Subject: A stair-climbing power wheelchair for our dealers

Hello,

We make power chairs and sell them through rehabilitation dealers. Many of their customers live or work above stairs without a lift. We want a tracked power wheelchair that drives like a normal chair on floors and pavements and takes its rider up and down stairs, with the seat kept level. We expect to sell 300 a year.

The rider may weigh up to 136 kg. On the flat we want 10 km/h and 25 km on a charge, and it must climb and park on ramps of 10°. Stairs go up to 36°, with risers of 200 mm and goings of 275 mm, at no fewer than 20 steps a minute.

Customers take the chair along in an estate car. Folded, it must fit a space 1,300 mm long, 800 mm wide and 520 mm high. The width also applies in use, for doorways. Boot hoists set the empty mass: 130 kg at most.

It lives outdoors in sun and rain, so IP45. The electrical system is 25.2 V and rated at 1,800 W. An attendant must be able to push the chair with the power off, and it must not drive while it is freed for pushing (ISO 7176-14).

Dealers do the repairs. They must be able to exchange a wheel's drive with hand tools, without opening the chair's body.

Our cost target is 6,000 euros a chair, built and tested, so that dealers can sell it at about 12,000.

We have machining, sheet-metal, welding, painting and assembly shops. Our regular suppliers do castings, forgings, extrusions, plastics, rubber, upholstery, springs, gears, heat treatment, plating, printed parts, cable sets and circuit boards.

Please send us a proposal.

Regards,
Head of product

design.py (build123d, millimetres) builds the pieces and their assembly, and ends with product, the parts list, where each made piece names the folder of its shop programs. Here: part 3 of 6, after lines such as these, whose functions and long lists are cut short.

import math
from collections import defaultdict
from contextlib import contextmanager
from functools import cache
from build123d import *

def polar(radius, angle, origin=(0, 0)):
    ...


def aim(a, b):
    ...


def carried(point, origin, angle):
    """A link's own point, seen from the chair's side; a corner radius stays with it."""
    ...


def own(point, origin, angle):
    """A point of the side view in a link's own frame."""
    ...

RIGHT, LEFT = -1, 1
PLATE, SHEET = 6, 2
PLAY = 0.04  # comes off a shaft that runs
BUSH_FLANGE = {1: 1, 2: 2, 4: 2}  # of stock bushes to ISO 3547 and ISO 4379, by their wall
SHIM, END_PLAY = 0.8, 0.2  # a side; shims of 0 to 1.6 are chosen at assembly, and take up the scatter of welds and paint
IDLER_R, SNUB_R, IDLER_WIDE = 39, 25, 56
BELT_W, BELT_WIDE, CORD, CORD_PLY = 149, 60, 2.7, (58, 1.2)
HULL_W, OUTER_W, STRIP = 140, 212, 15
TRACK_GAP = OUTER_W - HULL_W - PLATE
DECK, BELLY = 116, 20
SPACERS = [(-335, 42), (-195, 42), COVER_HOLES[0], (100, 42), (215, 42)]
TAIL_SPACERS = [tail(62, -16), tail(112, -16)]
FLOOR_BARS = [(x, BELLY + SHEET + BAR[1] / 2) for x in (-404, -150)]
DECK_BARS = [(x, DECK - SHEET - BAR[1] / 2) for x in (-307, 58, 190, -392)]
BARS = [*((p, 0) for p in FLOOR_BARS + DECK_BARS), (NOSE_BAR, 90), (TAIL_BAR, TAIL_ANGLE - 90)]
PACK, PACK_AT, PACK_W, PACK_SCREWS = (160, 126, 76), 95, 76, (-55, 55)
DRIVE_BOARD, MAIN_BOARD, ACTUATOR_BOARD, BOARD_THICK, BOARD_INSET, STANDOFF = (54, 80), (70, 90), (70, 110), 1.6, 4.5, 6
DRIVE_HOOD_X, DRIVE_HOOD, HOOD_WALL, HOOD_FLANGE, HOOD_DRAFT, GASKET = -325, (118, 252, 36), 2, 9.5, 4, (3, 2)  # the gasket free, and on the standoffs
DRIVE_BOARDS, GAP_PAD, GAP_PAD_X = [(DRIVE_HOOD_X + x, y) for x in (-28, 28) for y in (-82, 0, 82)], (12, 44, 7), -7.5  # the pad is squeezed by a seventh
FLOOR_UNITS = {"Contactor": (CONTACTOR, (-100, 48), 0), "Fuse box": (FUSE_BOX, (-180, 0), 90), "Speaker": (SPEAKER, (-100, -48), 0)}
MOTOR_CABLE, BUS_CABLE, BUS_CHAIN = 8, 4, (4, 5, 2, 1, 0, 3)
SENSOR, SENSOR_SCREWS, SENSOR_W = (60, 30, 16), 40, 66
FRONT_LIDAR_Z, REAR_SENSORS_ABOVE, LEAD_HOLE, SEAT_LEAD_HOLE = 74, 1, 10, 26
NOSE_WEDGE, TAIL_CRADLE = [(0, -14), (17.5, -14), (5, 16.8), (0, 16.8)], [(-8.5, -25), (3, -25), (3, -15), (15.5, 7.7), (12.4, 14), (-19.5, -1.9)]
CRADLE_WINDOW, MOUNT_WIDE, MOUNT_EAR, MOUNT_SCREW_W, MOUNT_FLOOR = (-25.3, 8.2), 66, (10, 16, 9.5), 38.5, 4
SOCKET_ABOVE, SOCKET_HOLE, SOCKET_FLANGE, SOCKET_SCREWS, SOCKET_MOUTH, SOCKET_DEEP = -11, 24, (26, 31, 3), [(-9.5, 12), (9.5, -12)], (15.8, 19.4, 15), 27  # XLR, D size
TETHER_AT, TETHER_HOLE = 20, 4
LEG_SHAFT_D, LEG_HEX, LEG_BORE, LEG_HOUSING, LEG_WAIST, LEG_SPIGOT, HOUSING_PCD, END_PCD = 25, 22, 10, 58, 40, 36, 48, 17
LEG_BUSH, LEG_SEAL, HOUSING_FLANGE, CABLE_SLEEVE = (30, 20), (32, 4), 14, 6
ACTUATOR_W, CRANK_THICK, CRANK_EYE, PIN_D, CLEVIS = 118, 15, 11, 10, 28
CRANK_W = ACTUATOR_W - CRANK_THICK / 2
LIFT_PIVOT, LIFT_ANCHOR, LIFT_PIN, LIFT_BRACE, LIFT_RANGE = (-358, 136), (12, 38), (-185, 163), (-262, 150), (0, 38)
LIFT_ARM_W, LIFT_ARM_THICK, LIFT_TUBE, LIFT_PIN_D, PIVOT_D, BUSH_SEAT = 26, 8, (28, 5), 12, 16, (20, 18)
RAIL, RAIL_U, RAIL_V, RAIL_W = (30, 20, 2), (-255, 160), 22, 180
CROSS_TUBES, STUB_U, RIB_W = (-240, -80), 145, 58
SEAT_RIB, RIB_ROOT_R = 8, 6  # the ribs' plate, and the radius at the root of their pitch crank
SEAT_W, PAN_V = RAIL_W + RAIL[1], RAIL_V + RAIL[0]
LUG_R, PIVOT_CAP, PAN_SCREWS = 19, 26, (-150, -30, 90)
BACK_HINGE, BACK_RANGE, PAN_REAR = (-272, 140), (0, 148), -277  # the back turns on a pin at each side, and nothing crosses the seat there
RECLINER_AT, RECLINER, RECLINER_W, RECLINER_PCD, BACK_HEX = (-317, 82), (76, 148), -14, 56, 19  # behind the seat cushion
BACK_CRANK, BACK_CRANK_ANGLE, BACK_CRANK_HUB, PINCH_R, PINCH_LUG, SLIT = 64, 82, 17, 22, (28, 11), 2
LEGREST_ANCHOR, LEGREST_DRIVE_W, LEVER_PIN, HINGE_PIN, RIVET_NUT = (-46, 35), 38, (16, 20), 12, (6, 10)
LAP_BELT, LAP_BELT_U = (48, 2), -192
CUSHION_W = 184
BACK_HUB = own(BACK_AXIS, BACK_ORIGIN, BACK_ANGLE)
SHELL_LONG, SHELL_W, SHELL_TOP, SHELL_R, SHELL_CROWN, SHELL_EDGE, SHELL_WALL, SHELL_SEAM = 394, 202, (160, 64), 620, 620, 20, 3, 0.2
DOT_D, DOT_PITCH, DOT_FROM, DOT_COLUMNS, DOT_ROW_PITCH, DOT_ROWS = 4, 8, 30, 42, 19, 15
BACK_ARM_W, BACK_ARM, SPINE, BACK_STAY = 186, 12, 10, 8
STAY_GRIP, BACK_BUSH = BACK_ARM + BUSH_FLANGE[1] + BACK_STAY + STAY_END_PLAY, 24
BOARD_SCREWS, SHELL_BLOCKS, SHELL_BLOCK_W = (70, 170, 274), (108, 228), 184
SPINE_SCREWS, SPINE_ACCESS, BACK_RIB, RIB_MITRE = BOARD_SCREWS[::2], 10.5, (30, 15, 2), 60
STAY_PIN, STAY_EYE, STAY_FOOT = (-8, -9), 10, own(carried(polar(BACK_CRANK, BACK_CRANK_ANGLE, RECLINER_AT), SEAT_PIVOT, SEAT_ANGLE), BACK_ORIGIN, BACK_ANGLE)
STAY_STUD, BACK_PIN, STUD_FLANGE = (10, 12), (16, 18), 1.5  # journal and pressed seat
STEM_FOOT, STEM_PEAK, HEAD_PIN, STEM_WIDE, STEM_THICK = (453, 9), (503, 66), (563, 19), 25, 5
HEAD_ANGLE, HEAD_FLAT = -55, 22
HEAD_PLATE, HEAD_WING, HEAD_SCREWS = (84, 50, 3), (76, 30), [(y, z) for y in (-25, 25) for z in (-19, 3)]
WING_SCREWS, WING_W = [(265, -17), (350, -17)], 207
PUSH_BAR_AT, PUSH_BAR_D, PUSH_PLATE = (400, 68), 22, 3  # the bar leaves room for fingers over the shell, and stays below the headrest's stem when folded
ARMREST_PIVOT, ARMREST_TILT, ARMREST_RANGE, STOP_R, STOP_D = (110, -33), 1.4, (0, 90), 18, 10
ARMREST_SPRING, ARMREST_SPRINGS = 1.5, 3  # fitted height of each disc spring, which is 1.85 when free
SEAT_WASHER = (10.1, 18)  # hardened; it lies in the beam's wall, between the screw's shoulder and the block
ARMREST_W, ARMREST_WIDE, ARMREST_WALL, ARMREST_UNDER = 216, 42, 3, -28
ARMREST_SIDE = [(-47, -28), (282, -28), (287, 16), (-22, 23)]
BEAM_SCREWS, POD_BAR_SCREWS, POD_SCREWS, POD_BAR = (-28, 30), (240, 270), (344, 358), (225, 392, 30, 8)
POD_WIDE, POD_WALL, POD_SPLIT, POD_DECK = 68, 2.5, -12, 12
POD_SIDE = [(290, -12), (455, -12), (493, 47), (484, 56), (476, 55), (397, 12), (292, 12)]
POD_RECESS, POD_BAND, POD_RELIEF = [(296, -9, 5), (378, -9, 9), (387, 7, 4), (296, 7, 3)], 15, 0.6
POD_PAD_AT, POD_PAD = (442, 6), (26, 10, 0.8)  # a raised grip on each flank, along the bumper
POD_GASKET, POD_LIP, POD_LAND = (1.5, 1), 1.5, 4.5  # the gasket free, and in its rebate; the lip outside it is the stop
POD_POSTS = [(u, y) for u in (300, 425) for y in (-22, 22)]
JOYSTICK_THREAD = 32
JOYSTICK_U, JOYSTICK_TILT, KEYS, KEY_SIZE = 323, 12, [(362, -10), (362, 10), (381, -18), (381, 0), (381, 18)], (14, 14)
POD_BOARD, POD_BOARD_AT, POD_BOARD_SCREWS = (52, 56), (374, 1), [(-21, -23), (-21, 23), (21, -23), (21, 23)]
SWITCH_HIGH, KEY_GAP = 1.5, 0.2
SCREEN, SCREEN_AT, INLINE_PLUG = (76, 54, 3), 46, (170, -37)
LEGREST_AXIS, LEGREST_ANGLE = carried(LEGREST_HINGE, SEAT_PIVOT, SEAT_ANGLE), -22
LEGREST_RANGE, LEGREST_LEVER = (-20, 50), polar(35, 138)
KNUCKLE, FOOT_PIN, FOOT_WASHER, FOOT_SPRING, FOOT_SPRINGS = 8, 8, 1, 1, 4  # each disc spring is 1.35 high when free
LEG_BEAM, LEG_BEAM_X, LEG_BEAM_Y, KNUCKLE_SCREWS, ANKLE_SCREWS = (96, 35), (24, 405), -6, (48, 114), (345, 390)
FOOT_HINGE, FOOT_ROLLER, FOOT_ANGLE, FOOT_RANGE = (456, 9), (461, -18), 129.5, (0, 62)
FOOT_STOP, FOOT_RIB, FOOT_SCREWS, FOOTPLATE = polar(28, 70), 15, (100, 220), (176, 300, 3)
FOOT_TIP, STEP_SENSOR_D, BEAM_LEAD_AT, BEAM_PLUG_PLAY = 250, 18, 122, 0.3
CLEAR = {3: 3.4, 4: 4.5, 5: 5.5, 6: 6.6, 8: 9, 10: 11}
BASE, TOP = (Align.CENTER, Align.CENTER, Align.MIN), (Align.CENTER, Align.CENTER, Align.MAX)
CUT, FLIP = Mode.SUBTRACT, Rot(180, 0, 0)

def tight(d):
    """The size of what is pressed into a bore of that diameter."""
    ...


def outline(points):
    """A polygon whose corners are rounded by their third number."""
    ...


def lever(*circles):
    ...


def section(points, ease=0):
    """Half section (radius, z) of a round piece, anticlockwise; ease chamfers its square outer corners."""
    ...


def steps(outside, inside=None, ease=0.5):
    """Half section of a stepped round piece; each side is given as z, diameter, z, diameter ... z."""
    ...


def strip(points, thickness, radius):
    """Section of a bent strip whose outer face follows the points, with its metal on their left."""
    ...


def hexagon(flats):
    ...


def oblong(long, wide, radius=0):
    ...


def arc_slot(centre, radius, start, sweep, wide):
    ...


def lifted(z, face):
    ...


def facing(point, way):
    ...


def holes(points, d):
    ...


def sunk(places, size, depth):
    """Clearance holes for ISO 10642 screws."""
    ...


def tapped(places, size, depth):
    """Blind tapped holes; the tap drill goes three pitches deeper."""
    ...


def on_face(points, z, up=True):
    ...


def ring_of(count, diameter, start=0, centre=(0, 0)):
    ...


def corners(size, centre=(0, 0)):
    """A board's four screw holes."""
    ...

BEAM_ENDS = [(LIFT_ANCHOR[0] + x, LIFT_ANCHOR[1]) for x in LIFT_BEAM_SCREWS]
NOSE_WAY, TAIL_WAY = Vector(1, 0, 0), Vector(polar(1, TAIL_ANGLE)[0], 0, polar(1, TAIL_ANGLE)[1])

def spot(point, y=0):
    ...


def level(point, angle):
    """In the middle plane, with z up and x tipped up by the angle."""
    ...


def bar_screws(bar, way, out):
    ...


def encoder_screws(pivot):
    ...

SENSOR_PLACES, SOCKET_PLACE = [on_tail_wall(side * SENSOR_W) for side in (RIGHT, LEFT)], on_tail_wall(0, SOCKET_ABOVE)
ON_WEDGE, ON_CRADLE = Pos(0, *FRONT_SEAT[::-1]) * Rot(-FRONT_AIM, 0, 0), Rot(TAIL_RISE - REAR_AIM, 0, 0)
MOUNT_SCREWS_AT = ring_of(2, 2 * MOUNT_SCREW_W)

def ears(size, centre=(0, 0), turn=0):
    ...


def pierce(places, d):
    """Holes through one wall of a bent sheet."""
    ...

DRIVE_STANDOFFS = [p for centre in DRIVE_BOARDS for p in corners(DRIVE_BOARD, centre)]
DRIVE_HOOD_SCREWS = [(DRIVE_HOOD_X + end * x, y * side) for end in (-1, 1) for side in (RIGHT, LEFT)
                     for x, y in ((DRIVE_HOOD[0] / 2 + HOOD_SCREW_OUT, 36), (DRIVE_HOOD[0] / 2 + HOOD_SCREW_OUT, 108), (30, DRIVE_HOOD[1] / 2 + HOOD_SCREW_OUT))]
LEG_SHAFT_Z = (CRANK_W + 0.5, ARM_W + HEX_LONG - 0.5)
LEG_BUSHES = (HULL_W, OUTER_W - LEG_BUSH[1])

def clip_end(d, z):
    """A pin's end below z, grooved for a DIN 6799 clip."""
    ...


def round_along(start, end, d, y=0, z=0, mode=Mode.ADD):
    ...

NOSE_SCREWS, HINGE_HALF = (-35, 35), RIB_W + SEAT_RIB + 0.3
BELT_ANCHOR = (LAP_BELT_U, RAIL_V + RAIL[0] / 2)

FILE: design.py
@cache
def make_back_shaft():
    with BuildPart() as shaft:
        extrude(hexagon(BACK_HEX), SEAT_W - 1, both=True)
        revolve(steps((-SEAT_W - PLATE - BUSH_FLANGE[2], PIVOT_D - PLAY, SEAT_W + PLATE + BUSH_FLANGE[2])), Axis.Z)
    return shaft.part


def back_crank_hex():
    """A corner points along y, into the slit."""
    return Rot(0, 0, 90) * hexagon(BACK_HEX + PLAY)


@cache
def make_back_crank():
    """A screw across its slit draws the hub tight on the shaft's hexagon."""
    reach, half = PINCH_LUG
    with BuildPart() as crank:
        extrude(lever((0, 0, BACK_CRANK_HUB), (BACK_CRANK, 0, CRANK_EYE)), BACK_ARM)
        extrude(outline([(-half - 2, 0), (half, 0), (half, reach, 2), (-half - 2, reach, 2)]), BACK_ARM)
        extrude(back_crank_hex(), BACK_ARM, mode=CUT)
        extrude(Pos(0, reach) * oblong(SLIT, 2 * reach), BACK_ARM, mode=CUT)
        holes([(BACK_CRANK, 0)], STAY_STUD[1])
        with Locations(facing((0, PINCH_R, BACK_ARM / 2), (1, 0, 0))):
            Cylinder(CLEAR[6] / 2, half, align=BASE, mode=CUT)
            Cylinder(3, half + 2, align=TOP, mode=CUT)
    return crank.part


@cache
def make_stay_stud():
    """Pressed through a crank or a back arm from outside, up to its flange."""
    journal, seat = STAY_STUD
    with BuildPart() as stud:
        revolve(steps((*clip_end(journal, -STAY_GRIP), -BACK_ARM, tight(seat), 0, seat + 4, STUD_FLANGE), ease=0.3), Axis.Z)
    return stud.part


@cache
def make_back_pin():
    """Pressed through a back arm from inside, into the bracket's bush."""
    journal, seat = BACK_PIN
    with BuildPart() as pin:
        revolve(steps((BACK_ARM_W - SEAT_W - PLATE - BUSH_FLANGE[2], journal - PLAY, -BACK_ARM, tight(seat), 0, seat + 4, STUD_FLANGE), ease=0.3), Axis.Z)
    return pin.part


@cache
def make_seat_pan():
    with BuildPart() as pan:
        extrude(outline([(PAN_REAR, -SEAT_W + 1, 5), (RAIL_U[1], -SEAT_W + 1, 5), (RAIL_U[1], SEAT_W - 1, 5), (PAN_REAR, SEAT_W - 1, 5)]), SHEET)
        holes([(u, side * (RAIL_W + RAIL[1] / 2)) for u in PAN_SCREWS for side in (RIGHT, LEFT)], CLEAR[4])
    return pan.part


def cushion(top, half, edge):
    """Foam on z = 0 under a line of (x, height, radius), with drafted sides and round edges."""
    lean = math.tan(math.radians(3)) * 90
    with BuildPart() as foam:
        extrude(Plane.XZ * outline([(top[0][0] - 3, 0), *top, (top[-1][0] + 3, 0)]), half + 5, both=True)
        extrude(Plane.YZ * outline([(-half, 0), (half, 0), (half - lean, 90), (lean - half, 90)]), 600, both=True, mode=Mode.INTERSECT)
        fillet([e for e in foam.edges() if abs(e.center().Y) > half - 6 and e.center().Z > 0.1], edge)
    return foam.part


@cache
def make_seat_cushion():
    """Its rear wall pads the pelvis, and stands between the rider and the recliner."""
    return cushion([(PAN_REAR + 3, 80, 11), (-250, 80, 14), (-234, 50, 16), (70, 44, 250), (172, 25, 18)], CUSHION_W, 10)


@cache
def make_lap_belt():
    """Buckled and drawn up over the cushion; its webbing ends in two steel anchor plates."""
    (wide, thick), out, top = LAP_BELT, SEAT_W + PLATE + LAP_BELT[1], PAN_V + SHEET + 52
    half = [(out, RAIL_V + 3), (out, 67), (CUSHION_W + 2.2, 78), (CUSHION_W + 0.5, top)]
    with BuildPart() as belt:
        extrude(Plane.YZ * strip([*half, *((-y, v) for y, v in half[::-1])], thick, 3), wide / 2, both=True)
        with Locations((0, 0, top)):
            Box(wide + 6, 70, 8, align=BASE)
        holes([facing((0, 0, BELT_ANCHOR[1]), (0, 1, 0))], CLEAR[6])
    return belt.part


SEAT_NOSE_LONG = RAIL_W - RIB_W - SEAT_RIB - 1


def seat_nose_section():
    u = RAIL_U[1]
    with BuildSketch() as profile:
        add(outline([(u, RAIL_V - 2), (u + 23, RAIL_V - 2, 1), (u + 17, 41, 16), (u, PAN_V + 1.5)]))
        add(outline([(u + 3, RAIL_V + 1, 1), (u + 19, RAIL_V + 1, 1), (u + 14.5, 39.5, 12), (u + 3, PAN_V - 4.5, 1)]), mode=CUT)
    return profile.sketch


@cache
def make_seat_nose():
    with BuildPart() as nose:
        extrude(seat_nose_section(), SEAT_NOSE_LONG / 2, both=True)
        for z in NOSE_SCREWS:
            with Locations(facing((RAIL_U[1] + 24, RAIL_V + RAIL[0] / 2, z), (1, 0, 0))):
                CounterBoreHole(CLEAR[4] / 2, 4, 21, 24)
    return nose.part


@cache
def make_seat_corner():
    u = RAIL_U[1]
    with BuildPart() as corner:
        extrude(outline([(106, 45, 1), (128, 38, 40), (142, RAIL_V + 2, 1), (u + 23, RAIL_V - 2, 1), (u + 17, 41, 16), (u, PAN_V + 2, 30), (125, PAN_V + 2, 20)]), 3)
    return corner.part


# Backrest


@cache
def make_back_arm():
    u, v = BACK_HUB
    with BuildPart() as arm:
        extrude(outline([(u - 26, v - 18, 18), (60, -84, 60), (140, -68, 30), (185, -36, 60), (368, -26, 8), (368, -SHEET), (44, -SHEET, 2), (16, -30, 6),
                         (1, -24, 4), (STAY_PIN[0] + 8, STAY_PIN[1]), (STAY_PIN[0] - 8, STAY_PIN[1])]), BACK_ARM)
        with Locations(STAY_PIN):
            Cylinder(STAY_EYE + 1, BACK_ARM, align=BASE)
        holes([BACK_HUB], BACK_PIN[1])
        holes([STAY_PIN], STAY_STUD[1])
        extrude(outline([(6, -68, 6), (62, -64, 6), (62, -34, 6), (22, -50, 6)]), BACK_ARM, mode=CUT)
        holes([ARMREST_PIVOT], 12.1)
        for start in (0, 180):
            extrude(arc_slot(ARMREST_PIVOT, STOP_R, ARMREST_TILT + start, -ARMREST_RANGE[1], STOP_D + 0.6), BACK_ARM, mode=CUT)
        holes(WING_SCREWS, 5)
        tapped([facing((x, -SHEET, BACK_ARM / 2), (0, 1, 0)) for x in BOARD_SCREWS], 5, 12)
    return arm.part


@cache
def make_back_stay():
    """The link from a crank to its back arm; it is bowed to pass the recliner's shaft."""
    with BuildPart() as stay:
        extrude(lever((*STAY_PIN, STAY_EYE), (-18, -1, 4.5), (-71, -38, 5), (-86, -64, 5), (*STAY_FOOT, STAY_EYE), (-46, -56, -14)), BACK_STAY)
        holes([STAY_PIN, STAY_FOOT], STAY_STUD[0] + 2)
    return stay.part


SPINE_SLOT = 362


@cache
def make_spine():
    """Runs inside the shell, over the ribs, to the headrest's stem."""
    with BuildPart() as spine:
        extrude(outline([(40, 0, 2), (SPINE_SLOT + 3, 0), (392, -14, 20), (STEM_FOOT[0] + 14, STEM_FOOT[1] - 9, 11), (STEM_FOOT[0] + 9, STEM_FOOT[1] + 13, 11),
                         (385, 7, 30), (320, 36, 60), (40, 36, 20)]), SPINE / 2, both=True)
        holes([STEM_FOOT], CLEAR[10])
        with Locations(*((u, 0) for u in BOARD_SCREWS)):
            Box(BACK_RIB[0] + 0.4, 2 * BACK_RIB[1], SPINE, mode=CUT)
        tapped([facing((x, BACK_RIB[1], 0), (0, -1, 0)) for x in SPINE_SCREWS], 5, 14)
    return spine.part


SHELL_BLOCK_AT = [(u, side * SHELL_BLOCK_W) for u in SHELL_BLOCKS for side in (RIGHT, LEFT)]
SHELL_SCREWS = [(u, math.copysign(SHELL_BLOCK_W - 6, y)) for u, y in SHELL_BLOCK_AT]


@cache
def make_back_board():
    front, slot = SPINE_SLOT, SPINE / 2 + 1
    with BuildPart() as board:
        extrude(outline([(8, -SHELL_W + 1, 20), (SHELL_LONG - 2, -SHELL_W + 1, 20), (SHELL_LONG - 2, -slot), (front, -slot, 2), (front, slot, 2), (SHELL_LONG - 2, slot), (SHELL_LONG - 2, SHELL_W - 1, 20),
                         (8, SHELL_W - 1, 20)]), SHEET)
        holes([(u, side * (BACK_ARM_W + BACK_ARM / 2)) for u in BOARD_SCREWS for side in (RIGHT, LEFT)], CLEAR[5])
        holes([(u, 0) for u in SPINE_SCREWS], SPINE_ACCESS)
        holes(SHELL_SCREWS, CLEAR[3])
        for place in GridLocations(110, 180, 3, 2):
            extrude(Pos(SHELL_LONG / 2, 0) * place * oblong(80, 130, 25), SHEET, mode=CUT)
    return board.part


RIB_HALF = BACK_ARM_W + BACK_ARM


@cache
def make_back_rib():
    """Carries the rider's back from arm to arm. It lies along z; the mitres bare its lower wall for the screws."""
    wide, high, wall = BACK_RIB
    with BuildPart() as rib:
        with BuildSketch():
            RectangleRounded(wide, high, 2)
            RectangleRounded(wide - 2 * wall, high - 2 * wall, 0.5, mode=CUT)
        extrude(amount=RIB_HALF + 10, both=True)
        for end in (-1, 1):
            split(bisect_by=Plane((0, -high / 2, end * RIB_HALF), z_dir=(0, *polar(1, end * (90 - RIB_MITRE)))), keep=Keep.BOTTOM)
        holes([facing((0, 0, z), (0, 1, 0)) for z in (-BACK_ARM_W - BACK_ARM / 2, 0, BACK_ARM_W + BACK_ARM / 2)], CLEAR[5])
        with Locations(facing((0, 0, 0), (0, -1, 0))):  # the spine's screw goes through and bears on the upper wall
            Cylinder(SPINE_ACCESS / 2, high, align=BASE, mode=CUT)
    return rib.part


def shell_body(inset, foot=0):
    """The back shell's outer body, or with an inset its hollow: an arched section swept about an axis far below."""
    (middle, high), half, below = SHELL_TOP, SHELL_W - inset, -12
    centre, lean = high - SHELL_R, math.tan(math.radians(4))
    with BuildPart() as body:
        with BuildSketch(Plane.YZ.offset(middle)) as arch:
            with Locations((0, high - SHELL_CROWN)):
                Circle(SHELL_CROWN - inset)
            Polygon((-half - 60 * lean, -60), (half + 60 * lean, -60), (half - 90 * lean, 90), (-half + 90 * lean, 90), align=None, mode=Mode.INTERSECT)
            fillet([v for v in arch.vertices() if v.Y > 0 and abs(v.X) > 100], SHELL_EDGE + 10 - inset)
        revolve(arch.sketch.rotate(Axis((middle, 0, centre), (0, 1, 0)), -40), Axis((middle, 0, centre), (0, 1, 0)), 80)
        extrude(Plane.XZ * outline([(inset + below * lean, below), (SHELL_LONG - inset - below * lean, below), (SHELL_LONG - inset - 90 * lean, 90), (inset + 90 * lean, 90)]),
                SHELL_W + 20, both=True, mode=Mode.INTERSECT)
        fillet([e for e in body.edges() if e.center().X < 15 and e.center().Z > below + 0.1], 12 - inset)
        fillet([e for e in body.edges() if e.center().X > SHELL_LONG - 15 and e.center().Z > below + 0.1], 4 - inset)
        split(bisect_by=Plane.XY.offset(foot))
    return body.part


DOTS = [(DOT_FROM + DOT_PITCH * k, DOT_ROW_PITCH * (row - (DOT_ROWS - 1) / 2)) for k in range(DOT_COLUMNS) for row in range(DOT_ROWS)]
NOTCH_D, NOTCH_HIGH = 40, 11  # for the spine, and for the stays when the back reclines
SHELL_NOTCHES = [((u, y - 1), (u, y + 1)) for u, y in ((-12, 11 - BACK_ARM_W), (-12, BACK_ARM_W - 11), (SHELL_LONG + 12, 0))]


@cache
def make_back_shell():
    with BuildPart() as shell:
        add(shell_body(0))
        add(shell_body(SHELL_WALL), mode=CUT)
        for ends in SHELL_NOTCHES:
            extrude(lever(*((*end, NOTCH_D / 2) for end in ends)), NOTCH_HIGH, mode=CUT)
        with Locations(*DOTS):
            Cylinder(DOT_D / 2, 80, align=BASE, mode=CUT)
    return shell.part


@cache
def make_shell_block():
    reach = SHELL_W - SHELL_WALL - SHELL_BLOCK_W - 0.35
    with BuildPart() as block:
        extrude(Plane.YZ * outline([(-12, 0), (reach, 0), (reach - 0.4, 5), (reach - 2.5, 9), (-12, 9)]), 12, both=True)
        with Locations((0, -6)):
            Hole(1.15)
    return block.part


@cache
def make_back_cushion():
    return cushion([(34, 76, 22), (170, 52, 300), (290, 30, 300), (388, 19, 15)], CUSHION_W - 12, 12)


@cache
def make_side_wing():
    with BuildPart() as wing:
        extrude(outline([(228, -8, 3), (246, -60, 20), (271, -96, 6), (324, -98, 30), (372, -64, 12), (378, -8, 3)]), 4)
        holes(WING_SCREWS, CLEAR[5])
    return wing.part


@cache
def make_push_plate():
    """Carries one end of the push bar; it lies between the wing and its spacers, clear of the shell."""
    with BuildPart() as plate:
        extrude(lever((*WING_SCREWS[0], 10), (*WING_SCREWS[1], 10), (*PUSH_BAR_AT, 14)), PUSH_PLATE)
        holes(WING_SCREWS, CLEAR[5])
        holes([PUSH_BAR_AT], CLEAR[8])
    return plate.part


@cache
def make_head_stem():
    half = STEM_WIDE / 2
    with BuildPart() as stem:
        for end in (STEM_FOOT, HEAD_PIN):
            extrude(lever((*end, half), (*STEM_PEAK, half)), STEM_THICK)
        holes([STEM_FOOT], CLEAR[10])
        holes([HEAD_PIN], CLEAR[8])
    return stem.part


def head_bracket_section():
    lug = SPINE / 2
    return outline([(HEAD_FLAT, -35), (HEAD_FLAT, 35), (HEAD_FLAT - 5, 35, 1), (HEAD_FLAT - 5, lug, 1), (-10, lug, 1), (-10, -lug, 1), (HEAD_FLAT - 5, -lug, 1), (HEAD_FLAT - 5, -35, 1)])


@cache
def make_head_bracket():
    with BuildPart() as bracket:
        extrude(head_bracket_section(), 10)
        extrude(head_bracket_section(), -26)
        with Locations(Rot(90, 0, 0)):
            Cylinder(CLEAR[8] / 2, 2 * SPINE, mode=CUT)
        holes([facing((0, *p), (1, 0, 0)) for p in HEAD_SCREWS], CLEAR[4])
    return bracket.part


def pillow(rows, fullness):
    """A smooth body along y through rows (y, back, front, half height), mirrored about y = 0."""
    def loop(y, back, front, half):
        turns = [math.radians(22.5 * k) for k in range(16)]
        radii = [(abs(math.cos(t)) ** fullness + abs(math.sin(t)) ** fullness) ** (-1 / fullness) for t in turns]
        points = [((back + front) / 2 + (front - back) / 2 * r * math.cos(t), y, half * r * math.sin(t)) for r, t in zip(radii, turns)]
        return Wire(Edge.make_spline([Vector(p) for p in points], periodic=True, parameters=list(range(17))))

    return Solid.make_loft([loop(*row) for row in [*((-r[0], *r[1:]) for r in rows[:0:-1]), *rows]])


HEAD_BACK = [(0, 16, 84, 68), (40, 18, 92, 69), (78, 26, 112, 72), (108, 40, 121, 72), (128, 55, 117, 60), (140, 71, 105, 34)]
HEAD_FRONT = [(0, 40, 106, 91), (30, 41, 112, 92), (58, 46, 129, 92), (84, 58, 148, 88), (104, 78, 152, 75), (116, 104, 144, 42)]
HEAD_MIDDLE = -22
HEAD_PLATE_Z = sum(z for _, z in HEAD_SCREWS) / len(HEAD_SCREWS) - HEAD_MIDDLE


@cache
def make_head_plate():
    """The headrest's frame, which the foam is moulded round."""
    (wide, high, thick), (long, angle) = HEAD_PLATE, HEAD_WING
    tip = polar(long, 90 - angle, (HEAD_FLAT, wide / 2))
    with BuildPart() as plate:
        extrude(lifted(HEAD_PLATE_Z, strip([tip, (HEAD_FLAT, wide / 2), (HEAD_FLAT, -wide / 2), (tip[0], -tip[1])], thick, thick)), high / 2, both=True)
        holes([facing((0, y, z - HEAD_MIDDLE), (1, 0, 0)) for y, z in HEAD_SCREWS], 4)
    return plate.part


@cache
def make_headrest():
    with BuildPart() as pad:
        add(headrest_body())
        add(make_head_plate(), mode=CUT)
    return pad.part


def headrest_body():
    """x points at the head from the stem's pin; the wings wrap forward."""
    with BuildPart() as pad:
        add(pillow(HEAD_BACK, 2.6))
        add(pillow(HEAD_FRONT, 2.6))
        for lean in (-1.5, 1.5):
            split(bisect_by=Plane(Pos(HEAD_FLAT + 0.2, 0, 0) * Rot(0, 90 + lean, 0)))
        bare = [(HEAD_FLAT, HEAD_PLATE[0] / 2 - 4), polar(16, 90 - HEAD_WING[1], (HEAD_FLAT, HEAD_PLATE[0] / 2 - 4))]  # the plate lies bare round its bends
        extrude(lifted(HEAD_PLATE_Z, outline([(0, -bare[1][1]), *((x, -y) for x, y in bare[::-1]), *bare, (0, bare[1][1])])), HEAD_PLATE[1] / 2, both=True, mode=CUT)
    return pad.part


# Armrests, with z across them

STOP_PINS = ring_of(2, 2 * STOP_R)
ARMREST_INSIDE = ARMREST_WIDE - 2 * ARMREST_WALL
ARMREST_PANEL = [(-118, -26, 2), (-69, -26, 2), (-32, 32, 2), (-83, 32, 12)]


@cache
def make_armrest_beam(side=RIGHT):
    half, floor = ARMREST_WIDE / 2, ARMREST_UNDER
    with BuildPart() as beam:
        extrude(Plane.YZ * strip([(30, half), (floor, half), (floor, -half), (30, -half)], ARMREST_WALL, ARMREST_WALL), 300, both=True)
        (rear, _), (front, _), nose, crest = ARMREST_SIDE
        extrude(outline([(rear, floor), (front, floor), (front, floor + 8), nose, crest, (rear, floor + 8)]), half, both=True, mode=Mode.INTERSECT)
        with Locations((0, 0, side * half)):
            Cylinder(SEAT_WASHER[1] / 2 + 0.25, 4 * ARMREST_WALL, mode=CUT)
            with Locations(*STOP_PINS):
                Cylinder(STOP_D / 2 + 0.25, 4 * ARMREST_WALL, mode=CUT)
        pierce([facing((u, floor, 0), (0, 1, 0)) for u in (*BEAM_SCREWS, *POD_BAR_SCREWS)], CLEAR[5])
    return beam.part


REBATE = (ARMREST_INSIDE / 2 - ARMREST_WALL, ARMREST_UNDER + 2 * ARMREST_WALL)


def bend_rebates():
    """They clear the beam's bends."""
    for side in (RIGHT, LEFT):
        extrude(Pos(0, REBATE[1] - 10, side * REBATE[0]) * oblong(600, 20), side * 6, mode=CUT)


BLOCK_STEP = ARMREST_SIDE[0][0] - 0.4  # where the beam begins


@cache
def make_armrest_block():
    floor = ARMREST_UNDER + ARMREST_WALL
    with BuildPart() as block:
        extrude(outline([(-122, ARMREST_UNDER, 3), (BLOCK_STEP, ARMREST_UNDER), (BLOCK_STEP, floor), (44, floor, 3), (44, 13, 3), (-11.3, 13, 5), (-11.3, 33.5, 1), (-84, 34, 14)]),
                ARMREST_INSIDE / 2, both=True)
        extrude(outline([(-102, -18, 5.5), (-74, -18, 5.5), (-46, 25, 5.5), (-78, 25, 8)]), ARMREST_WIDE, both=True, mode=CUT)
        holes([(0, 0)], 10)
        holes(STOP_PINS, STOP_D)
        tapped([facing((u, floor, 0), (0, -1, 0)) for u in BEAM_SCREWS], 5, 12)
        bend_rebates()
    return block.part


@cache
def make_armrest_panel():
    with BuildPart() as panel:
        extrude(outline(ARMREST_PANEL), 3)
    return panel.part


@cache
def make_reflector():
    with BuildPart() as lens:
        extrude(oblong(22, 30, 4), 2.5)
    return lens.part


@cache
def make_armrest_hub():
    long = ARMREST_W - BACK_ARM_W - BACK_ARM - ARMREST_SPRINGS * ARMREST_SPRING
    with BuildPart() as hub:
        revolve(steps((0, 52, long), (0, 12.1, long)), Axis.Z)
        holes(STOP_PINS, STOP_D + 0.1)
    return hub.part


PAD_LONG, PAD_THICK = 298, 10.5


@cache
def make_armrest_pad():
    """z is up from the beam's top edge."""
    with BuildPart() as pad:
        extrude(Pos(PAD_LONG / 2, 0) * oblong(PAD_LONG, ARMREST_WIDE, 0), PAD_THICK, taper=2)
        fillet([e for e in pad.edges() if e.center().Z > 0.1 and e.center().X > 5], 6)
        extrude(Pos(PAD_LONG / 2, 0) * oblong(PAD_LONG - 12, ARMREST_INSIDE, 3), -7, taper=1)
    return pad.part


def armrest_plug_section():
    floor, (front, _), nose = ARMREST_UNDER + ARMREST_WALL, *ARMREST_SIDE[1:3]
    return outline([(230, floor, 1), (front, floor), (front, floor + 5), (nose[0] - 0.2, nose[1] - 0.5), (nose[0] - 5, nose[1] - 0.5, 1), (front - 4, floor + 9, 3), (230, floor + 9, 1)])


@cache
def make_armrest_plug():
    floor = ARMREST_UNDER + ARMREST_WALL
    with BuildPart() as plug:
        extrude(armrest_plug_section(), ARMREST_INSIDE / 2 - 0.2, both=True)
        bend_rebates()
        holes([facing((u, floor, 0), (0, 1, 0)) for u in POD_BAR_SCREWS], 5)
    return plug.part


# Control pod, with z up


@cache
def make_pod_bar():
    start, end, wide, thick = POD_BAR
    with BuildPart() as bar:
        extrude(Pos((start + end) / 2, 0) * oblong(end - start, wide, 6), thick)
        holes([(u, 0) for u in (*POD_BAR_SCREWS, *POD_SCREWS)], CLEAR[5])
    return bar.part


@cache
def make_pod_clamp():
    with BuildPart() as clamp:
        extrude(Pos(sum(POD_SCREWS) / 2, 0) * oblong(28, POD_BAR[2] + 4, 4), 4)
        sunk(on_face([(u, 0) for u in POD_SCREWS], 0, up=False), 5, 4)
    return clamp.part


def pod_tub(inset):
    half, floor = POD_WIDE / 2 - inset, ARMREST_UNDER + inset
    with BuildPart() as tub:
        with BuildSketch(Plane.XY.offset(floor)):
            add(outline([(289 + inset, 7 - half, 3), (436 - 1.3 * inset, 7 - half, 3), (436 - 1.3 * inset, half - 7, 3), (289 + inset, half - 7, 3)]))
        with BuildSketch(Plane.XY.offset(POD_SPLIT)):
            add(outline([(290 + inset, -half, 4), (455 - 1.6 * inset, -half, 4), (455 - 1.6 * inset, half, 4), (290 + inset, half, 4)]))
        loft()
    return tub.part


def pod_seam(side, foot, head, foot_w, head_w):
    """The groove that sets the bumper off from the flank, behind the pod's front edge."""
    ends = [Vector(u - POD_BAND, side * w, v) for (u, v), w in ((foot, foot_w), (head, head_w))]
    with Locations(Plane(ends[0], x_dir=(ends[1] - ends[0]).cross(Vector(0, 1, 0)), z_dir=ends[1] - ends[0]).location):
        Box(1.2, 2 * POD_RELIEF, (ends[1] - ends[0]).length + 4, align=BASE, mode=CUT)


POD_LEAD, POD_LEAD_HOLE = (314, -20.5), 7


def pod_rim(inset):
    """The joint between the shells; its front lies further in, as the base slopes there."""
    (rear, _), (front, _), half = *POD_SIDE[:2], POD_WIDE / 2 - inset
    return outline([(rear + inset, -half, 3), (front - inset - 1.5, -half, 3), (front - inset - 1.5, half, 3), (rear + inset, half, 3)])


@cache
def make_pod_gasket():
    """Closed-cell foam; its eyes seal the four screws."""
    with BuildPart() as gasket:
        with BuildSketch():
            add(pod_rim(POD_LIP + 0.1))
            add(pod_rim(POD_LAND), mode=CUT)
            for u, y in POD_POSTS:
                add(lever((u, y, 4.5), (u, math.copysign(POD_WIDE / 2 - POD_LAND - 1, y), 3)))
        extrude(amount=POD_GASKET[0])
        holes(POD_POSTS, 3)
    return gasket.part


@cache
def make_pod_grommet():
    """Moulded onto the lead, so that it takes the pull."""
    with BuildPart() as grommet:
        revolve(steps((-5, 6, -1.5, POD_LEAD_HOLE + 3, 0, POD_LEAD_HOLE + 0.2, POD_WALL, POD_LEAD_HOLE + 3, POD_WALL + 1.5), (-5, BUS_CABLE, POD_WALL + 1.5), ease=0), Axis.Z)
    return grommet.part


@cache
def make_pod_base():
    with BuildPart() as base:
        add(pod_tub(0))
        with BuildPart(mode=Mode.PRIVATE) as hollow:
            add(pod_tub(POD_WALL))
            split(bisect_by=Plane.XY.offset(POD_SPLIT - 3), keep=Keep.BOTTOM)
        add(hollow.part, mode=CUT)
        extrude(lifted(POD_SPLIT, pod_rim(POD_LAND)), -3, mode=CUT)
        extrude(lifted(POD_SPLIT, pod_rim(POD_LIP)), -POD_GASKET[1], mode=CUT)
        for side in (RIGHT, LEFT):
            pod_seam(side, (436, ARMREST_UNDER), POD_SIDE[1], POD_WIDE / 2 - 7, POD_WIDE / 2)
        with Locations(*on_face(POD_POSTS, ARMREST_UNDER + 1)):
            Cylinder(4.5, POD_SPLIT - POD_GASKET[1] - ARMREST_UNDER - 1, align=BASE)
        with Locations(*on_face(POD_POSTS, ARMREST_UNDER, up=False)):
            CounterBoreHole(1.7, 3.1, POD_SPLIT - ARMREST_UNDER - 4, 20)
        with Locations(*on_face([(u, 0) for u in POD_SCREWS], ARMREST_UNDER)):
            Cylinder(6, 12, align=BASE)
            Cylinder(3, 10, align=BASE, mode=CUT)
        with Locations((*POD_LEAD, ARMREST_UNDER)):
            Cylinder(POD_LEAD_HOLE / 2, 12, mode=CUT)
            with Locations((0, 0, POD_WALL)):
                Cylinder(POD_LEAD_HOLE / 2 + 1.8, 5, align=BASE, mode=CUT)
    return base.part


SCREEN_ANGLE = aim(POD_SIDE[5], POD_SIDE[4])
SCREEN_PLACE = Pos(*spot(polar(SCREEN_AT, SCREEN_ANGLE, POD_SIDE[5]))) * Rot(0, -SCREEN_ANGLE, 0)
STOP_PLACE = Pos(*spot(polar(6, aim(POD_SIDE[3], POD_SIDE[2]), POD_SIDE[3]))) * Rot(0, -aim(POD_SIDE[3], POD_SIDE[2]), 0)
POD_BOARD_Z, KEYPAD_LEGS = POD_DECK - POD_WALL - 7, [(356, 0), (371, -14), (371, 14), (387, -9), (387, 9)]
POD_BOARD_HOLES = [(POD_BOARD_AT[0] + x, POD_BOARD_AT[1] + y) for x, y in POD_BOARD_SCREWS]


@cache
def make_pod_top():
    hollow = [(292.7, POD_SPLIT), (452, POD_SPLIT), (490, 46.6), (483, 53.3), (477, 52.6), (397.6, POD_DECK - POD_WALL), (294.4, POD_DECK - POD_WALL)]
    with BuildPart() as top:
        extrude(Plane.XZ * outline(POD_SIDE), POD_WIDE / 2, both=True)
        chamfer([e for e in top.edges() if abs(e.center().Y) > 1 and e.center().Z > POD_SPLIT + 0.1], POD_WALL)
        extrude(Plane.XZ * outline(hollow), POD_WIDE / 2 - POD_WALL - 0.5, both=True, mode=CUT)
        extrude(lifted(POD_SPLIT, pod_rim(0.9)), 2)  # the land that presses the gasket
        extrude(lifted(POD_SPLIT, pod_rim(POD_LAND)), 2, mode=CUT)
        for side in (RIGHT, LEFT):
            extrude(Plane.XZ.offset(side * POD_WIDE / 2) * outline(POD_RECESS), POD_RELIEF, both=True, mode=CUT)
            pod_seam(side, POD_SIDE[1], POD_SIDE[2], POD_WIDE / 2, POD_WIDE / 2)
            extrude(Plane.XZ.offset(side * POD_WIDE / 2) * Pos(*POD_PAD_AT) * Rot(0, 0, aim(*POD_SIDE[1:3])) * oblong(*POD_PAD[:2], 3), POD_PAD[2], both=True)
        for (u, y), high in zip(POD_POSTS, (22, 22, 34, 34)):
            with Locations((u, y, POD_SPLIT)):
                Cylinder(3.5, high, align=BASE)
                Cylinder(1.15, 12, align=BASE, mode=CUT)
                with Locations((0, math.copysign(6.5, y))):
                    Box(2, 7, high, align=BASE)
        with Locations(*on_face(POD_BOARD_HOLES, POD_BOARD_Z)):
            Cylinder(3.2, 7.5, align=BASE)
            Cylinder(1.15, 8.5, align=BASE, mode=CUT)
        with Locations((JOYSTICK_U, 0, POD_DECK)):
            Cylinder(JOYSTICK_THREAD / 2 + 0.2, 2 * POD_WALL, mode=CUT)
        for key in KEYS:
            extrude(Pos(*key, POD_DECK) * oblong(KEY_SIZE[0] + 0.8, KEY_SIZE[1] + 0.8, 5), -POD_WALL, mode=CUT)
        with Locations(SCREEN_PLACE):
            Box(SCREEN[0] + 0.6, SCREEN[1] + 0.6, 2, mode=CUT)
            Box(SCREEN[0] - 8, SCREEN[1] - 8, 8, mode=CUT)
        with Locations(STOP_PLACE):
            Box(6.4, 18.4, 8, mode=CUT)
    return top.part


@cache
def make_keypad():
    """z = 0 lies under the pod's deck."""
    with BuildPart() as pad:
        extrude(outline([(353, -18.5, 3), (372, -18.5), (372, -27.5, 3), (390, -27.5, 3), (390, 27.5, 3), (372, 27.5, 3), (372, 18.5), (353, 18.5, 3)]), -1.2)
        for key in KEYS:
            extrude(Pos(*key) * oblong(*KEY_SIZE, 4.6), POD_WALL + 2)
            with Locations(key):
                Cylinder(2, POD_DECK - POD_WALL - POD_BOARD_Z - SWITCH_HIGH - KEY_GAP, align=TOP)
        with Locations(*KEYPAD_LEGS):  # they stand on the board
            Cylinder(1.8, POD_DECK - POD_WALL - POD_BOARD_Z, align=TOP)
    return pad.part


@cache
def make_screen():
    with BuildPart() as screen:
        Box(*SCREEN[:2], 1, align=TOP)
        Box(SCREEN[0] - 9, SCREEN[1] - 9, SCREEN[2] + 1, align=TOP)
    return screen.part


@cache
def make_stop_key():
    with BuildPart() as key:
        extrude(oblong(8, 21, 3.5), 2.5)
        Box(6.4, 18.4, 6, align=TOP)
    return key.part


@cache
def make_joystick():
    """Hall base with its bellows."""
    with BuildPart() as base:
        revolve(section([(0, -22), (15, -22), (15, -7), (JOYSTICK_THREAD / 2, -7), (JOYSTICK_THREAD / 2, 0), (19, 0), (19, 2.5, 1), (13, 5, 1), (17.5, 8.5, 1), (11, 12, 1), (15.5, 15.5, 1), (9, 22, 1), (7.2, 22), (3.5, 2), (0, 2)]), Axis.Z)
    return base.part


@cache
def make_joystick_knob():
    with BuildPart() as knob:
        revolve(section([(0, 2.4), (2.5, 2.4), (2.5, 24.5), (6.3, 24.5, 1), (8.3, 41, 30), (6.8, 49, 3), (0, 49)]), Axis.Z)
    return knob.part


# Legrest


def leg_beam_section():
    wide, high = LEG_BEAM
    with BuildSketch() as profile:
        RectangleRounded(high, wide, 9)
        RectangleRounded(high - 6, wide - 12, 5, mode=CUT)
    return profile.sketch


@cache
def make_leg_beam():
    with BuildPart() as beam:
        extrude(leg_beam_section(), LEG_BEAM_X[1] - LEG_BEAM_X[0])
        for size, row in ((8, KNUCKLE_SCREWS), (6, ANKLE_SCREWS)):
            holes([facing((0, 0, x - LEG_BEAM_X[0]), (0, 1, 0)) for x in row], size)
        with Locations(facing((0, 0, BEAM_LEAD_AT - LEG_BEAM_X[0]), (-1, 0, 0))):
            Cylinder(6, LEG_BEAM[1], align=BASE, mode=CUT)
    return beam.part


@cache
def make_beam_plug():
    wide, high = LEG_BEAM
    with BuildPart() as plug:
        extrude(oblong(high, wide, 9), 3)
        extrude(oblong(high - 6 - BEAM_PLUG_PLAY, wide - 12 - BEAM_PLUG_PLAY, 5), -10)
        Hole(STEP_SENSOR_D / 2)
    return plug.part


@cache
def make_knuckle():
    with BuildPart() as knuckle:
        extrude(outline([(-16, -6, 10), (-2, -22, 6), (28, -33, 3), (42, -21), (126, -17, 10), (126, 6, 10), (23, 11), (4, 25, 6), (-28, 37, 10), (-40, 18, 10)]), KNUCKLE)
        with Locations(LEGREST_LEVER):
            Cylinder(14, KNUCKLE, align=BASE)
        holes([(0, 0)], HINGE_PIN)
        holes([LEGREST_LEVER], LEVER_PIN[0])
        holes([(x, LEG_BEAM_Y) for x in KNUCKLE_SCREWS], 8.4)
    return knuckle.part


FOOT_TURN = FOOT_ANGLE - LEGREST_ANGLE


@cache
def make_ankle_plate():
    with BuildPart() as plate:
        extrude(lever((340, LEG_BEAM_Y, 12), (*FOOT_ROLLER, 11), (*FOOT_HINGE, 13), (429, 17, 11), (392, 26, -18)), KNUCKLE)
        holes([FOOT_HINGE], 8)
        holes([FOOT_ROLLER], 6)
        holes([(x, LEG_BEAM_Y) for x in ANKLE_SCREWS], CLEAR[6])
        extrude(arc_slot(FOOT_HINGE, math.hypot(*FOOT_STOP), FOOT_TURN + aim((0, 0), FOOT_STOP), -FOOT_RANGE[1], FOOT_PIN + 0.3), KNUCKLE, mode=CUT)
    return plate.part


@cache
def make_foot_rib():
    """x runs along the footplate from its hinge; the sole lies toward y."""
    with BuildPart() as rib:
        extrude(outline([(-12, -12, 11), (11, -12, 9), (15, 8, 5), (30, 4, 10), (46, -14, 20), (FOOT_TIP, -11, 2), (FOOT_TIP, 9), (68, 9), (40, 32, 30), (18, 40, 9), (0, 36, 9), (-12, 10, 10)]), FOOT_RIB)
        Hole(PIN_D / 2 + 0.02)
        holes([FOOT_STOP], FOOT_PIN)
        tapped([facing((x, 9, FOOT_RIB / 2), (0, 1, 0)) for x in FOOT_SCREWS], 5, 11)
    return rib.part


FOOT_RIB_W = LEG_BEAM[0] / 2 + KNUCKLE + FOOT_WASHER


@cache
def make_footplate():
    long, wide, thick = FOOTPLATE
    with BuildPart() as plate:
        extrude(Pos(FOOT_TIP - 4 - long / 2, 0) * oblong(long, wide, 35), thick)
        holes([(x, side * (FOOT_RIB_W + FOOT_RIB / 2)) for x in FOOT_SCREWS for side in (RIGHT, LEFT)], CLEAR[5])
        for x in range(-2, 3):
            for y in (-105, 0, 105):
                extrude(Pos(FOOT_TIP - 4 - long / 2 + 26 * x, y) * oblong(8, 52, 4), thick, mode=CUT)
    return plate.part


# Electrics


@cache
def make_board(size, screws):
    with BuildPart() as board:
        extrude(oblong(*size, 3), BOARD_THICK)
        holes(screws, 3.2)
    return board.part


@cache
def make_gap_pad():
    with BuildPart() as pad:
        Box(*GAP_PAD, align=BASE)
    return pad.part


@cache
def make_battery():
    with BuildPart() as pack:
        extrude(oblong(*PACK[:2], 8), PACK[2] - 8)
        extrude(Pos(8, 0, PACK[2] - 8) * oblong(PACK[0] - 24, PACK[1] - 8, 8), 6)
        with Locations(*((x, 0) for x in PACK_SCREWS)):
            Cylinder(2.5, 10, align=BASE, mode=CUT)
    return pack.part

@cache
def make_eared_box(long, wide, high):
    """Contactor, fuse box and speaker: a case between two tapped ears."""
    with BuildPart() as unit:
        extrude(oblong(long + 26, 16, 4), 6)
        extrude(oblong(long, wide, 4), high)
        holes(ears((long, wide)), 4)
    return unit.part


@cache
def make_sensor():
    with BuildPart() as sensor:
        extrude(oblong(*SENSOR[:2], 6), SENSOR[2])
        chamfer(sensor.edges().group_by(Axis.Z)[-1], 1.5)
        with Locations((0, 0, SENSOR[2])):
            Box(SENSOR[0] - 16, SENSOR[1] - 14, 1, mode=CUT)
        with Locations(*ring_of(2, SENSOR_SCREWS)):
            Cylinder(2, 9, align=BASE, mode=CUT)
    return sensor.part


@cache
def make_step_sensor():
    with BuildPart() as sensor:
        revolve(steps((-30, STEP_SENSOR_D, 3, STEP_SENSOR_D + 4, 7)), Axis.Z)
    return sensor.part


def sensor_mount(profile, seat):
    """What both mounts share: the body, two ears on the wall, and the holes for the sensor's screws and lead."""
    wide, high, thick = MOUNT_EAR
    extrude(Plane.YZ * outline([p[::-1] for p in profile]), MOUNT_WIDE / 2, both=True)
    for end in (-1, 1):
        extrude(Pos(end * (MOUNT_WIDE / 2 + wide / 2 - 0.5), 0) * oblong(wide + 3, high, 1), thick)
    with Locations(*MOUNT_SCREWS_AT):
        Cylinder(1.15, thick - 1, align=BASE, mode=CUT)
    with Locations(seat):
        Box(SENSOR[0] + 0.6, SENSOR[1] + 0.6, 3 * SENSOR[2], align=BASE, mode=CUT)
    with Locations(*(seat * p for p in on_face(ring_of(2, SENSOR_SCREWS), 0, up=False))):
        Cylinder(CLEAR[4] / 2, MOUNT_FLOOR, align=BASE, mode=CUT)
        with Locations((0, 0, MOUNT_FLOOR)):
            Cylinder(4.4, 20, align=BASE, mode=CUT)
    holes([(0, 0)], LEAD_HOLE)


@cache
def make_nose_wedge():
    """Tips the front lidar up; z points out of the wall."""
    with BuildPart() as wedge:
        sensor_mount(NOSE_WEDGE, ON_WEDGE)
    return wedge.part


@cache
def make_tail_cradle():
    """Tips a rear sensor down, and sinks it through a window of the tail wall, so that it stays behind the cleats."""
    with BuildPart() as cradle:
        sensor_mount(TAIL_CRADLE, ON_CRADLE)
    return cradle.part


@cache
def make_charge_socket():
    """XLR, three poles, mounted from behind the wall; its solder cups lie in the gap between the packs."""
    (inner, outer, deep), flange = SOCKET_MOUTH, SOCKET_FLANGE
    with BuildPart() as socket:
        revolve(steps((-SOCKET_DEEP + 5, 22, -SHEET - 1, SOCKET_HOLE - 0.4, 0.5), ease=0), Axis.Z)
        extrude(lifted(-SHEET, oblong(*flange[:2], 3.5)), -flange[2])
        revolve(steps((0.5 - deep, outer, 0.5), (0.5 - deep, inner, 0.5), ease=0), Axis.Z, mode=CUT)
        holes(SOCKET_SCREWS, 3)
        with Locations(*on_face([polar(4, angle) for angle in (0, 180, 270)], 0.5)):
            Cylinder(1.2, deep, align=TOP, mode=CUT)
            with Locations((0, 0, 5 - SOCKET_DEEP)):
                Cylinder(1.5, 5.5, align=TOP)
    return socket.part


@cache
def make_socket_cap():
    """Its skirt plugs the socket's mouth, and a loop ties it to a stud in the wall."""
    inner, outer, _ = SOCKET_MOUTH
    with BuildPart() as cap:
        revolve(steps((-5, outer + 0.8, 0.5, SOCKET_HOLE - 1, 3.5), (-5, inner + 0.4, 0.5, 0, 3.5), ease=0), Axis.Z)
        extrude(Plane.YZ * strip([(TETHER_AT + 0.6, 1), (TETHER_AT + 0.6, 14), (9, 14), (9, 3)], 1.2, 3), 2.5, both=True)
        with Locations((0, TETHER_AT)):
            add(Solid.revolve(steps((-SHEET - 1.5, TETHER_HOLE + 1.5, -SHEET, TETHER_HOLE, 0, TETHER_HOLE + 3, 1.5), ease=0), 360, Axis.Z))
    return cap.part


@cache
def make_inline_plug():
    """Two halves with ribbed boots, drawn together by a hexagon nut beside a collar."""
    with BuildPart() as plug:
        round_along(-32, 32, 7)
        for end in (-1, 1):
            for rib in range(3):
                middle = end * (23 + 3.5 * rib)
                round_along(middle - 1, middle + 1, 11 - rib)
        round_along(-20, 20, 13)
        round_along(-6, -3, 17)
        extrude(Plane.YZ.offset(-2) * hexagon(16), 8)
        with Locations((-13, 0), (13, 0)):  # self-adhesive saddles
            Box(10, 16, ARMREST_UNDER - INLINE_PLUG[1], align=BASE)
    return plug.part


@cache
def make_thumb_screw():
    """DIN 653 M5x20; its rim is knurled."""
    with BuildPart() as screw:
        revolve(steps((-20, 5, 0, 20, 4)), Axis.Z)
    return screw.part


# Where each copy goes, what it moves with, and the order of assembly

# Screws in metal threads go in with medium threadlocker, which also seals those in the hubs; the press fits that carry a hub's torque get retaining compound.

SIDES = {RIGHT: "right", LEFT: "left"}
UP, DOWN = Vector(0, 0, 1), Vector(0, 0, -1)
places, bodies, joins, joints, order = defaultdict(list), defaultdict(list, hull=[]), [], [], []
loops, couples, drives, springs, stops, bends, cables = [], [], [], [], [], [], []
benches, links = [order], ["hull"]


def outward(side):
    return Vector(0, side, 0)


def at(side, point=(0, 0), w=0, turn=0):
    """On that side, with z outward."""
    return Plane(spot(point, side * w), x_dir=spot(polar(1, turn)), z_dir=outward(side)).location


def flat(side, point, w, thick, turn=0):
    """A plate that lies the same way round on both sides."""
    return at(RIGHT, point, w if side == RIGHT else -w - thick, turn)


def z_of(place):
    return Plane(place).z_dir


def copy_of(name, place, body=None):
    places[name].append(place)
    bodies[body or links[-1]].append(f"{name}-{len(places[name])}")
    return f"{name}-{len(places[name])}"


def step(copies, way, travel=60, then=None, **how):
    moves = {"path": [list(way * travel), list(then)]} if then else {"from": list(way), "travel": travel}
    benches[-1].append({"put": copies, **({} if "in_place" in how else moves), **how})
    return copies


def put(name, place, way=None, travel=60, then=None, body=None, **how):
    """One copy, which comes along its own z unless a way is given."""
    return step([copy_of(name, place, body)], way or z_of(place), travel, then, **how)[0]


def put_all(name, row, way=None, travel=60, then=None):
    return step([copy_of(name, place) for place in row], way or z_of(row[0]), travel, then)


def screws(kind, size, long, row, then=None, clear=8):
    return put_all(f"{kind} screw M{size}x{long}", row, travel=long + clear, then=then)


def unit(parts, way, travel=60, then=None):
    """The parts (name, place, body) of one bought unit."""
    return step([copy_of(*part) for part in parts], way, travel, then)


def join(how, first, *others):
    joins.extend([first, other, how] for other in others)


@contextmanager
def link(name):
    links.append(name)
    yield
    links.pop()


@contextmanager
def aside(name, way, travel=120, then=None, **how):
    """Built on a bench of its own, then brought in."""
    benches.append([])
    yield
    group = {"group": name, "steps": benches.pop()}
    benches[-1].append(group)
    step(["@" + name], way, travel, then, **how)


def bearing(number, place, inner_body, outer_body, way):
    return unit([(f"Bearing {number} inner", place, inner_body), (f"Bearing {number} outer", place, outer_body)], way, 100)


def hinge(name, on, moves, point, axis=(0, 1, 0), span=None, **more):
    joints.append({"name": name, "type": "hinge", "on": on, "moves": moves, "at": list(point), "axis": list(axis), **({"range": list(span)} if span else {}), **more})


def swung(point, centre, angle):
    return carried(own(point, centre, 0), centre, angle)


def strut(name, on, driven, tail_pin, rod_pin, y, centre, angles):
    """Case, rod and closing pin of an actuator or damper whose rod's pin swings about the centre through those angles."""
    pins = [swung(rod_pin, centre, angles[0] + (angles[1] - angles[0]) * k / 20) for k in range(21)]
    leans = [(aim(tail_pin, p) - aim(tail_pin, rod_pin) + 180) % 360 - 180 for p in pins]
    strokes = [math.dist(tail_pin, p) - math.dist(tail_pin, rod_pin) for p in pins]
    hinge(f"{name} swing", on, f"{name} case", spot(tail_pin, y), (0, -1, 0), (round(min(leans) - 0.1, 1), round(max(leans) + 0.1, 1)))
    joints.append({"name": f"{name} stroke", "type": "slide", "on": f"{name} case", "moves": f"{name} rod", "at": list(spot(rod_pin, y)),
                   "axis": list(spot(polar(1, aim(tail_pin, rod_pin)))), "range": [round(min(strokes) - 0.1, 1), round(max(strokes) + 0.1, 1)]})
    loops.append({"between": [f"{name} rod", driven], "at": list(spot(rod_pin, y)), "axis": [0, 1, 0]})


def drive(joint, by, rated, peak, speed):
    """On an actuator's joint, rated is what it gives at its worst angle and peak at its best."""
    drives.append({"joint": joint, "by": by, "rated": rated, "peak": peak, "speed": speed, "brake": True})


def clevis_pin(name, clip, point, y, grip, side, then=UP * 200, clear=6):
    """The pin goes in toward that side, and its clip from above."""
    pin = put(name, at(-side, point, grip / 2 - side * y), travel=grip + clear, then=then)
    put(clip, at(side, point, side * y + grip / 2 + 0.22, -90), UP, 25)
    return pin


def mount_board(name, centre, size, z):
    put(name, Pos(*centre, z), travel=150)
    screws("Cap", 3, 6, on_face(corners(size, centre), z + BOARD_THICK))


def mount_sensor(name, mount, place, seat):
    """The sensor is screwed into its mount on the bench, and the mount to the wall from inside."""
    with aside(f"{mount.lower()} with {name.lower()}", z_of(place)):
        put(mount, place)
        put(name, place * seat)
        screws("Button", 4, 10, [place * seat * p for p in on_face(ring_of(2, SENSOR_SCREWS), -MOUNT_FLOOR, up=False)], clear=14)
    put_all("Tapping screw 2.9x9.5", [place * p for p in on_face(MOUNT_SCREWS_AT, -SHEET, up=False)], travel=18)


def close_hood(word, z, grommets, points):
    put(f"{word} gasket", Pos(0, 0, z - GASKET[1]), travel=150)
    with aside(f"{word.lower()} hood", UP, 150):
        hood = put(f"{word} hood", Pos(0, 0, z))
        for d, row in grommets.items():
            join("press", hood, *put_all(f"Grommet {d}", [Pos(0, 0, z) * place * Pos(0, 0, -HOOD_WALL) for place in row]))
    screws("Button", 3, 6, on_face(points, z + HOOD_WALL))


def hull():
    put("Right hull plate", at(RIGHT, w=HULL_W))
    put_all("Cross bar", [at(RIGHT, point, 0, turn) for point, turn in BARS if point not in DECK_BARS], outward(LEFT))
    put("Lift beam", level(LIFT_ANCHOR, 0), outward(LEFT))
    with aside("floor", outward(LEFT), 300):
        pan = put("Floor pan", Pos())
        join("press", pan, *put_all("Standoff", on_face(DRIVE_STANDOFFS, BELLY), DOWN), *put_all("Short standoff", on_face(DRIVE_HOOD_SCREWS, BELLY), DOWN))
        for name, place in zip(("Lidar", "Radar"), SENSOR_PLACES):
            mount_sensor(name, "Tail cradle", place, ON_CRADLE)
        socket = put("Charge socket", SOCKET_PLACE, -TAIL_WAY)
        screws("Button", 3, 6, [SOCKET_PLACE * Pos(*p) for p in SOCKET_SCREWS])
        join("press", socket, put("Socket cap", SOCKET_PLACE))
        for name, (size, centre, turn) in FLOOR_UNITS.items():
            put(name, Pos(*centre, BELLY + SHEET) * Rot(0, 0, turn), travel=150)
            screws("Button", 4, 8, on_face(ears(size, centre, turn), BELLY, up=False))
        join("glue", pan, *put_all("Gap pad", [Pos(x + GAP_PAD_X, y, BELLY + SHEET) for x, y in DRIVE_BOARDS]))  # they lead the bridges' heat into the floor
    put("Left hull plate", at(LEFT, w=HULL_W))
    for side in SIDES:
        screws("Sunk", 5, 16, [at(side, point, HULL_W + PLATE) for point, _ in BARS if point not in DECK_BARS])
        screws("Sunk", 8, 20, [at(side, point, HULL_W + PLATE) for point in BEAM_ENDS])
    screws("Button", 5, 12, [p for bar in FLOOR_BARS for p in bar_screws(bar, DOWN, SHEET)])


def track_frame(side):
    inside, middle = HULL_W + PLATE, HULL_W + PLATE + TRACK_GAP / 2
    for name in ("Slide strip", "Tail strip"):
        put(name, flat(side, (0, 0), inside, STRIP), outward(side))
    put_all("Track spacer", [at(side, point, middle) for point in SPACERS + TAIL_SPACERS], travel=80)
    screws("Sunk", 6, 16, [at(side, point, HULL_W) * FLIP for point in SPACERS + TAIL_SPACERS])


def shaft_end(name, place, long, then=None):
    """Closes a leg shaft's end."""
    put(name, place, travel=10 if then else 60, then=then)
    screws("Button", 4, long, [place * p for p in on_face(ring_of(2, END_PCD), 3)], then)


def leg_drive(side, end, pivot, shaft_angle, crank_angle):
    body = f"{SIDES[side]} {end} leg"
    shaft_at, housing_at = at(side, pivot, 0, shaft_angle), at(side, pivot, 0, 90)
    with aside(f"{body} shaft", outward(side), 160):
        housing = put("Leg housing", housing_at)
        shaft = put("Leg shaft", shaft_at, travel=160, body=body)
        for w, way in zip(LEG_BUSHES, (-side, side)):
            join("press", housing, put("Leg bush", housing_at * Pos(0, 0, w), outward(way), 100))
        join("press", housing, put("Leg seal", housing_at * Pos(0, 0, OUTER_W + 1)))
        for w, way in zip((LEG_SHAFT_Z[0], LEG_SHAFT_Z[1] - CABLE_SLEEVE), (-side, side)):
            join("press", shaft, put("Cable sleeve", shaft_at * Pos(0, 0, w), outward(way), body=body))
    screws("Sunk", 5, 16, [at(side, point, HULL_W) * FLIP for point in ring_of(3, HOUSING_PCD, 90, pivot)], UP * 200)
    with link(body):
        join("glue", shaft, put("Encoder ring", shaft_at * Pos(0, 0, CRANK_W + CRANK_THICK), outward(-side), 35, UP * 200))
    first, second = encoder_screws(pivot)
    put("Encoder head", at(side, ((first[0] + second[0]) / 2, (first[1] + second[1]) / 2), HULL_W, aim(first, second) - 90) * FLIP, travel=35, then=UP * 200)
    screws("Cap", 3, 8, [at(side, point, HULL_W - 4) * FLIP for point in (first, second)], UP * 200)
    with link(body):
        put(f"{end.title()} crank", flat(side, pivot, CRANK_W, CRANK_THICK, crank_angle), outward(-side), 30, UP * 200)
        shaft_end("End washer", shaft_at * Pos(0, 0, CRANK_W) * FLIP, 12, UP * 200)


def shims(name, point, w, way=UP):
    """They slide in beside a pivot's bushes, up to the faces at w, before its shaft goes through."""
    put_all(name, [at(side, point, w - SHIM) for side in SIDES], way, 60)


def through_hull(name, point):
    """A rod that bears in both hull plates; washers and screws keep it in."""
    put(name, at(RIGHT, point), travel=300, body="hull")
    for side in SIDES:
        put("Rod washer", at(side, point, HULL_W + PLATE), body="hull")
        screws("Button", 8, 16, [at(side, point, HULL_W + PLATE + 2)])


def leg_actuators(end, kind, pivot, anchor, crank, crank_angle, span, sense, rating):
    pin = polar(crank, crank_angle, pivot)
    lean = aim(anchor, pin)
    for side, word in SIDES.items():
        name, piece = f"{word} {end} actuator", f"{word.title()} {kind} actuator"
        by = unit([(piece, at(side, anchor, ACTUATOR_W, lean), f"{name} case"), (f"{piece} rod", at(side, pin, ACTUATOR_W, lean), f"{name} rod")], UP, 200)
        with link(f"{name} rod"):
            clevis_pin("Clevis pin", "Clip 8", pin, side * ACTUATOR_W, CLEVIS, side)
        hinge(f"{word} {end} leg", "hull", f"{word} {end} leg", spot(pivot, side * (HULL_W + OUTER_W) / 2), (0, -sense, 0), span)
        strut(name, "hull", f"{word} {end} leg", anchor, pin, side * ACTUATOR_W, pivot, [sense * a for a in span])
        drive(f"{word} {end} leg", by, *rating)
    put("Tie spacer", at(RIGHT, anchor), UP, 200)
    through_hull("Tie rod", anchor)


def idler(side, name, body, centre, axle, turn=0):
    place = at(side, centre, BELT_W + BELT_WIDE / 2, turn)
    with aside(body, outward(side), 100):
        wheel = put(name, place, body=body)
        shaft = put(axle, place, travel=100)
        for end in (-1, 1):
            inner, outer = bearing(6001, place * Pos(0, 0, end * (IDLER_WIDE / 2 - 4) - 4), "hull", body, outward(side * end))
            join("press", shaft, inner)
            join("press", wheel, outer)
            put("Idler spacer", place * (Pos() if end > 0 else FLIP) * Pos(0, 0, IDLER_WIDE / 2))
    hinge(body, "hull", body, place.position)
    if axle == "Idler axle":
        screws("Sunk", 6, 16, [at(side, centre, HULL_W) * FLIP], UP * 200)
    return wheel
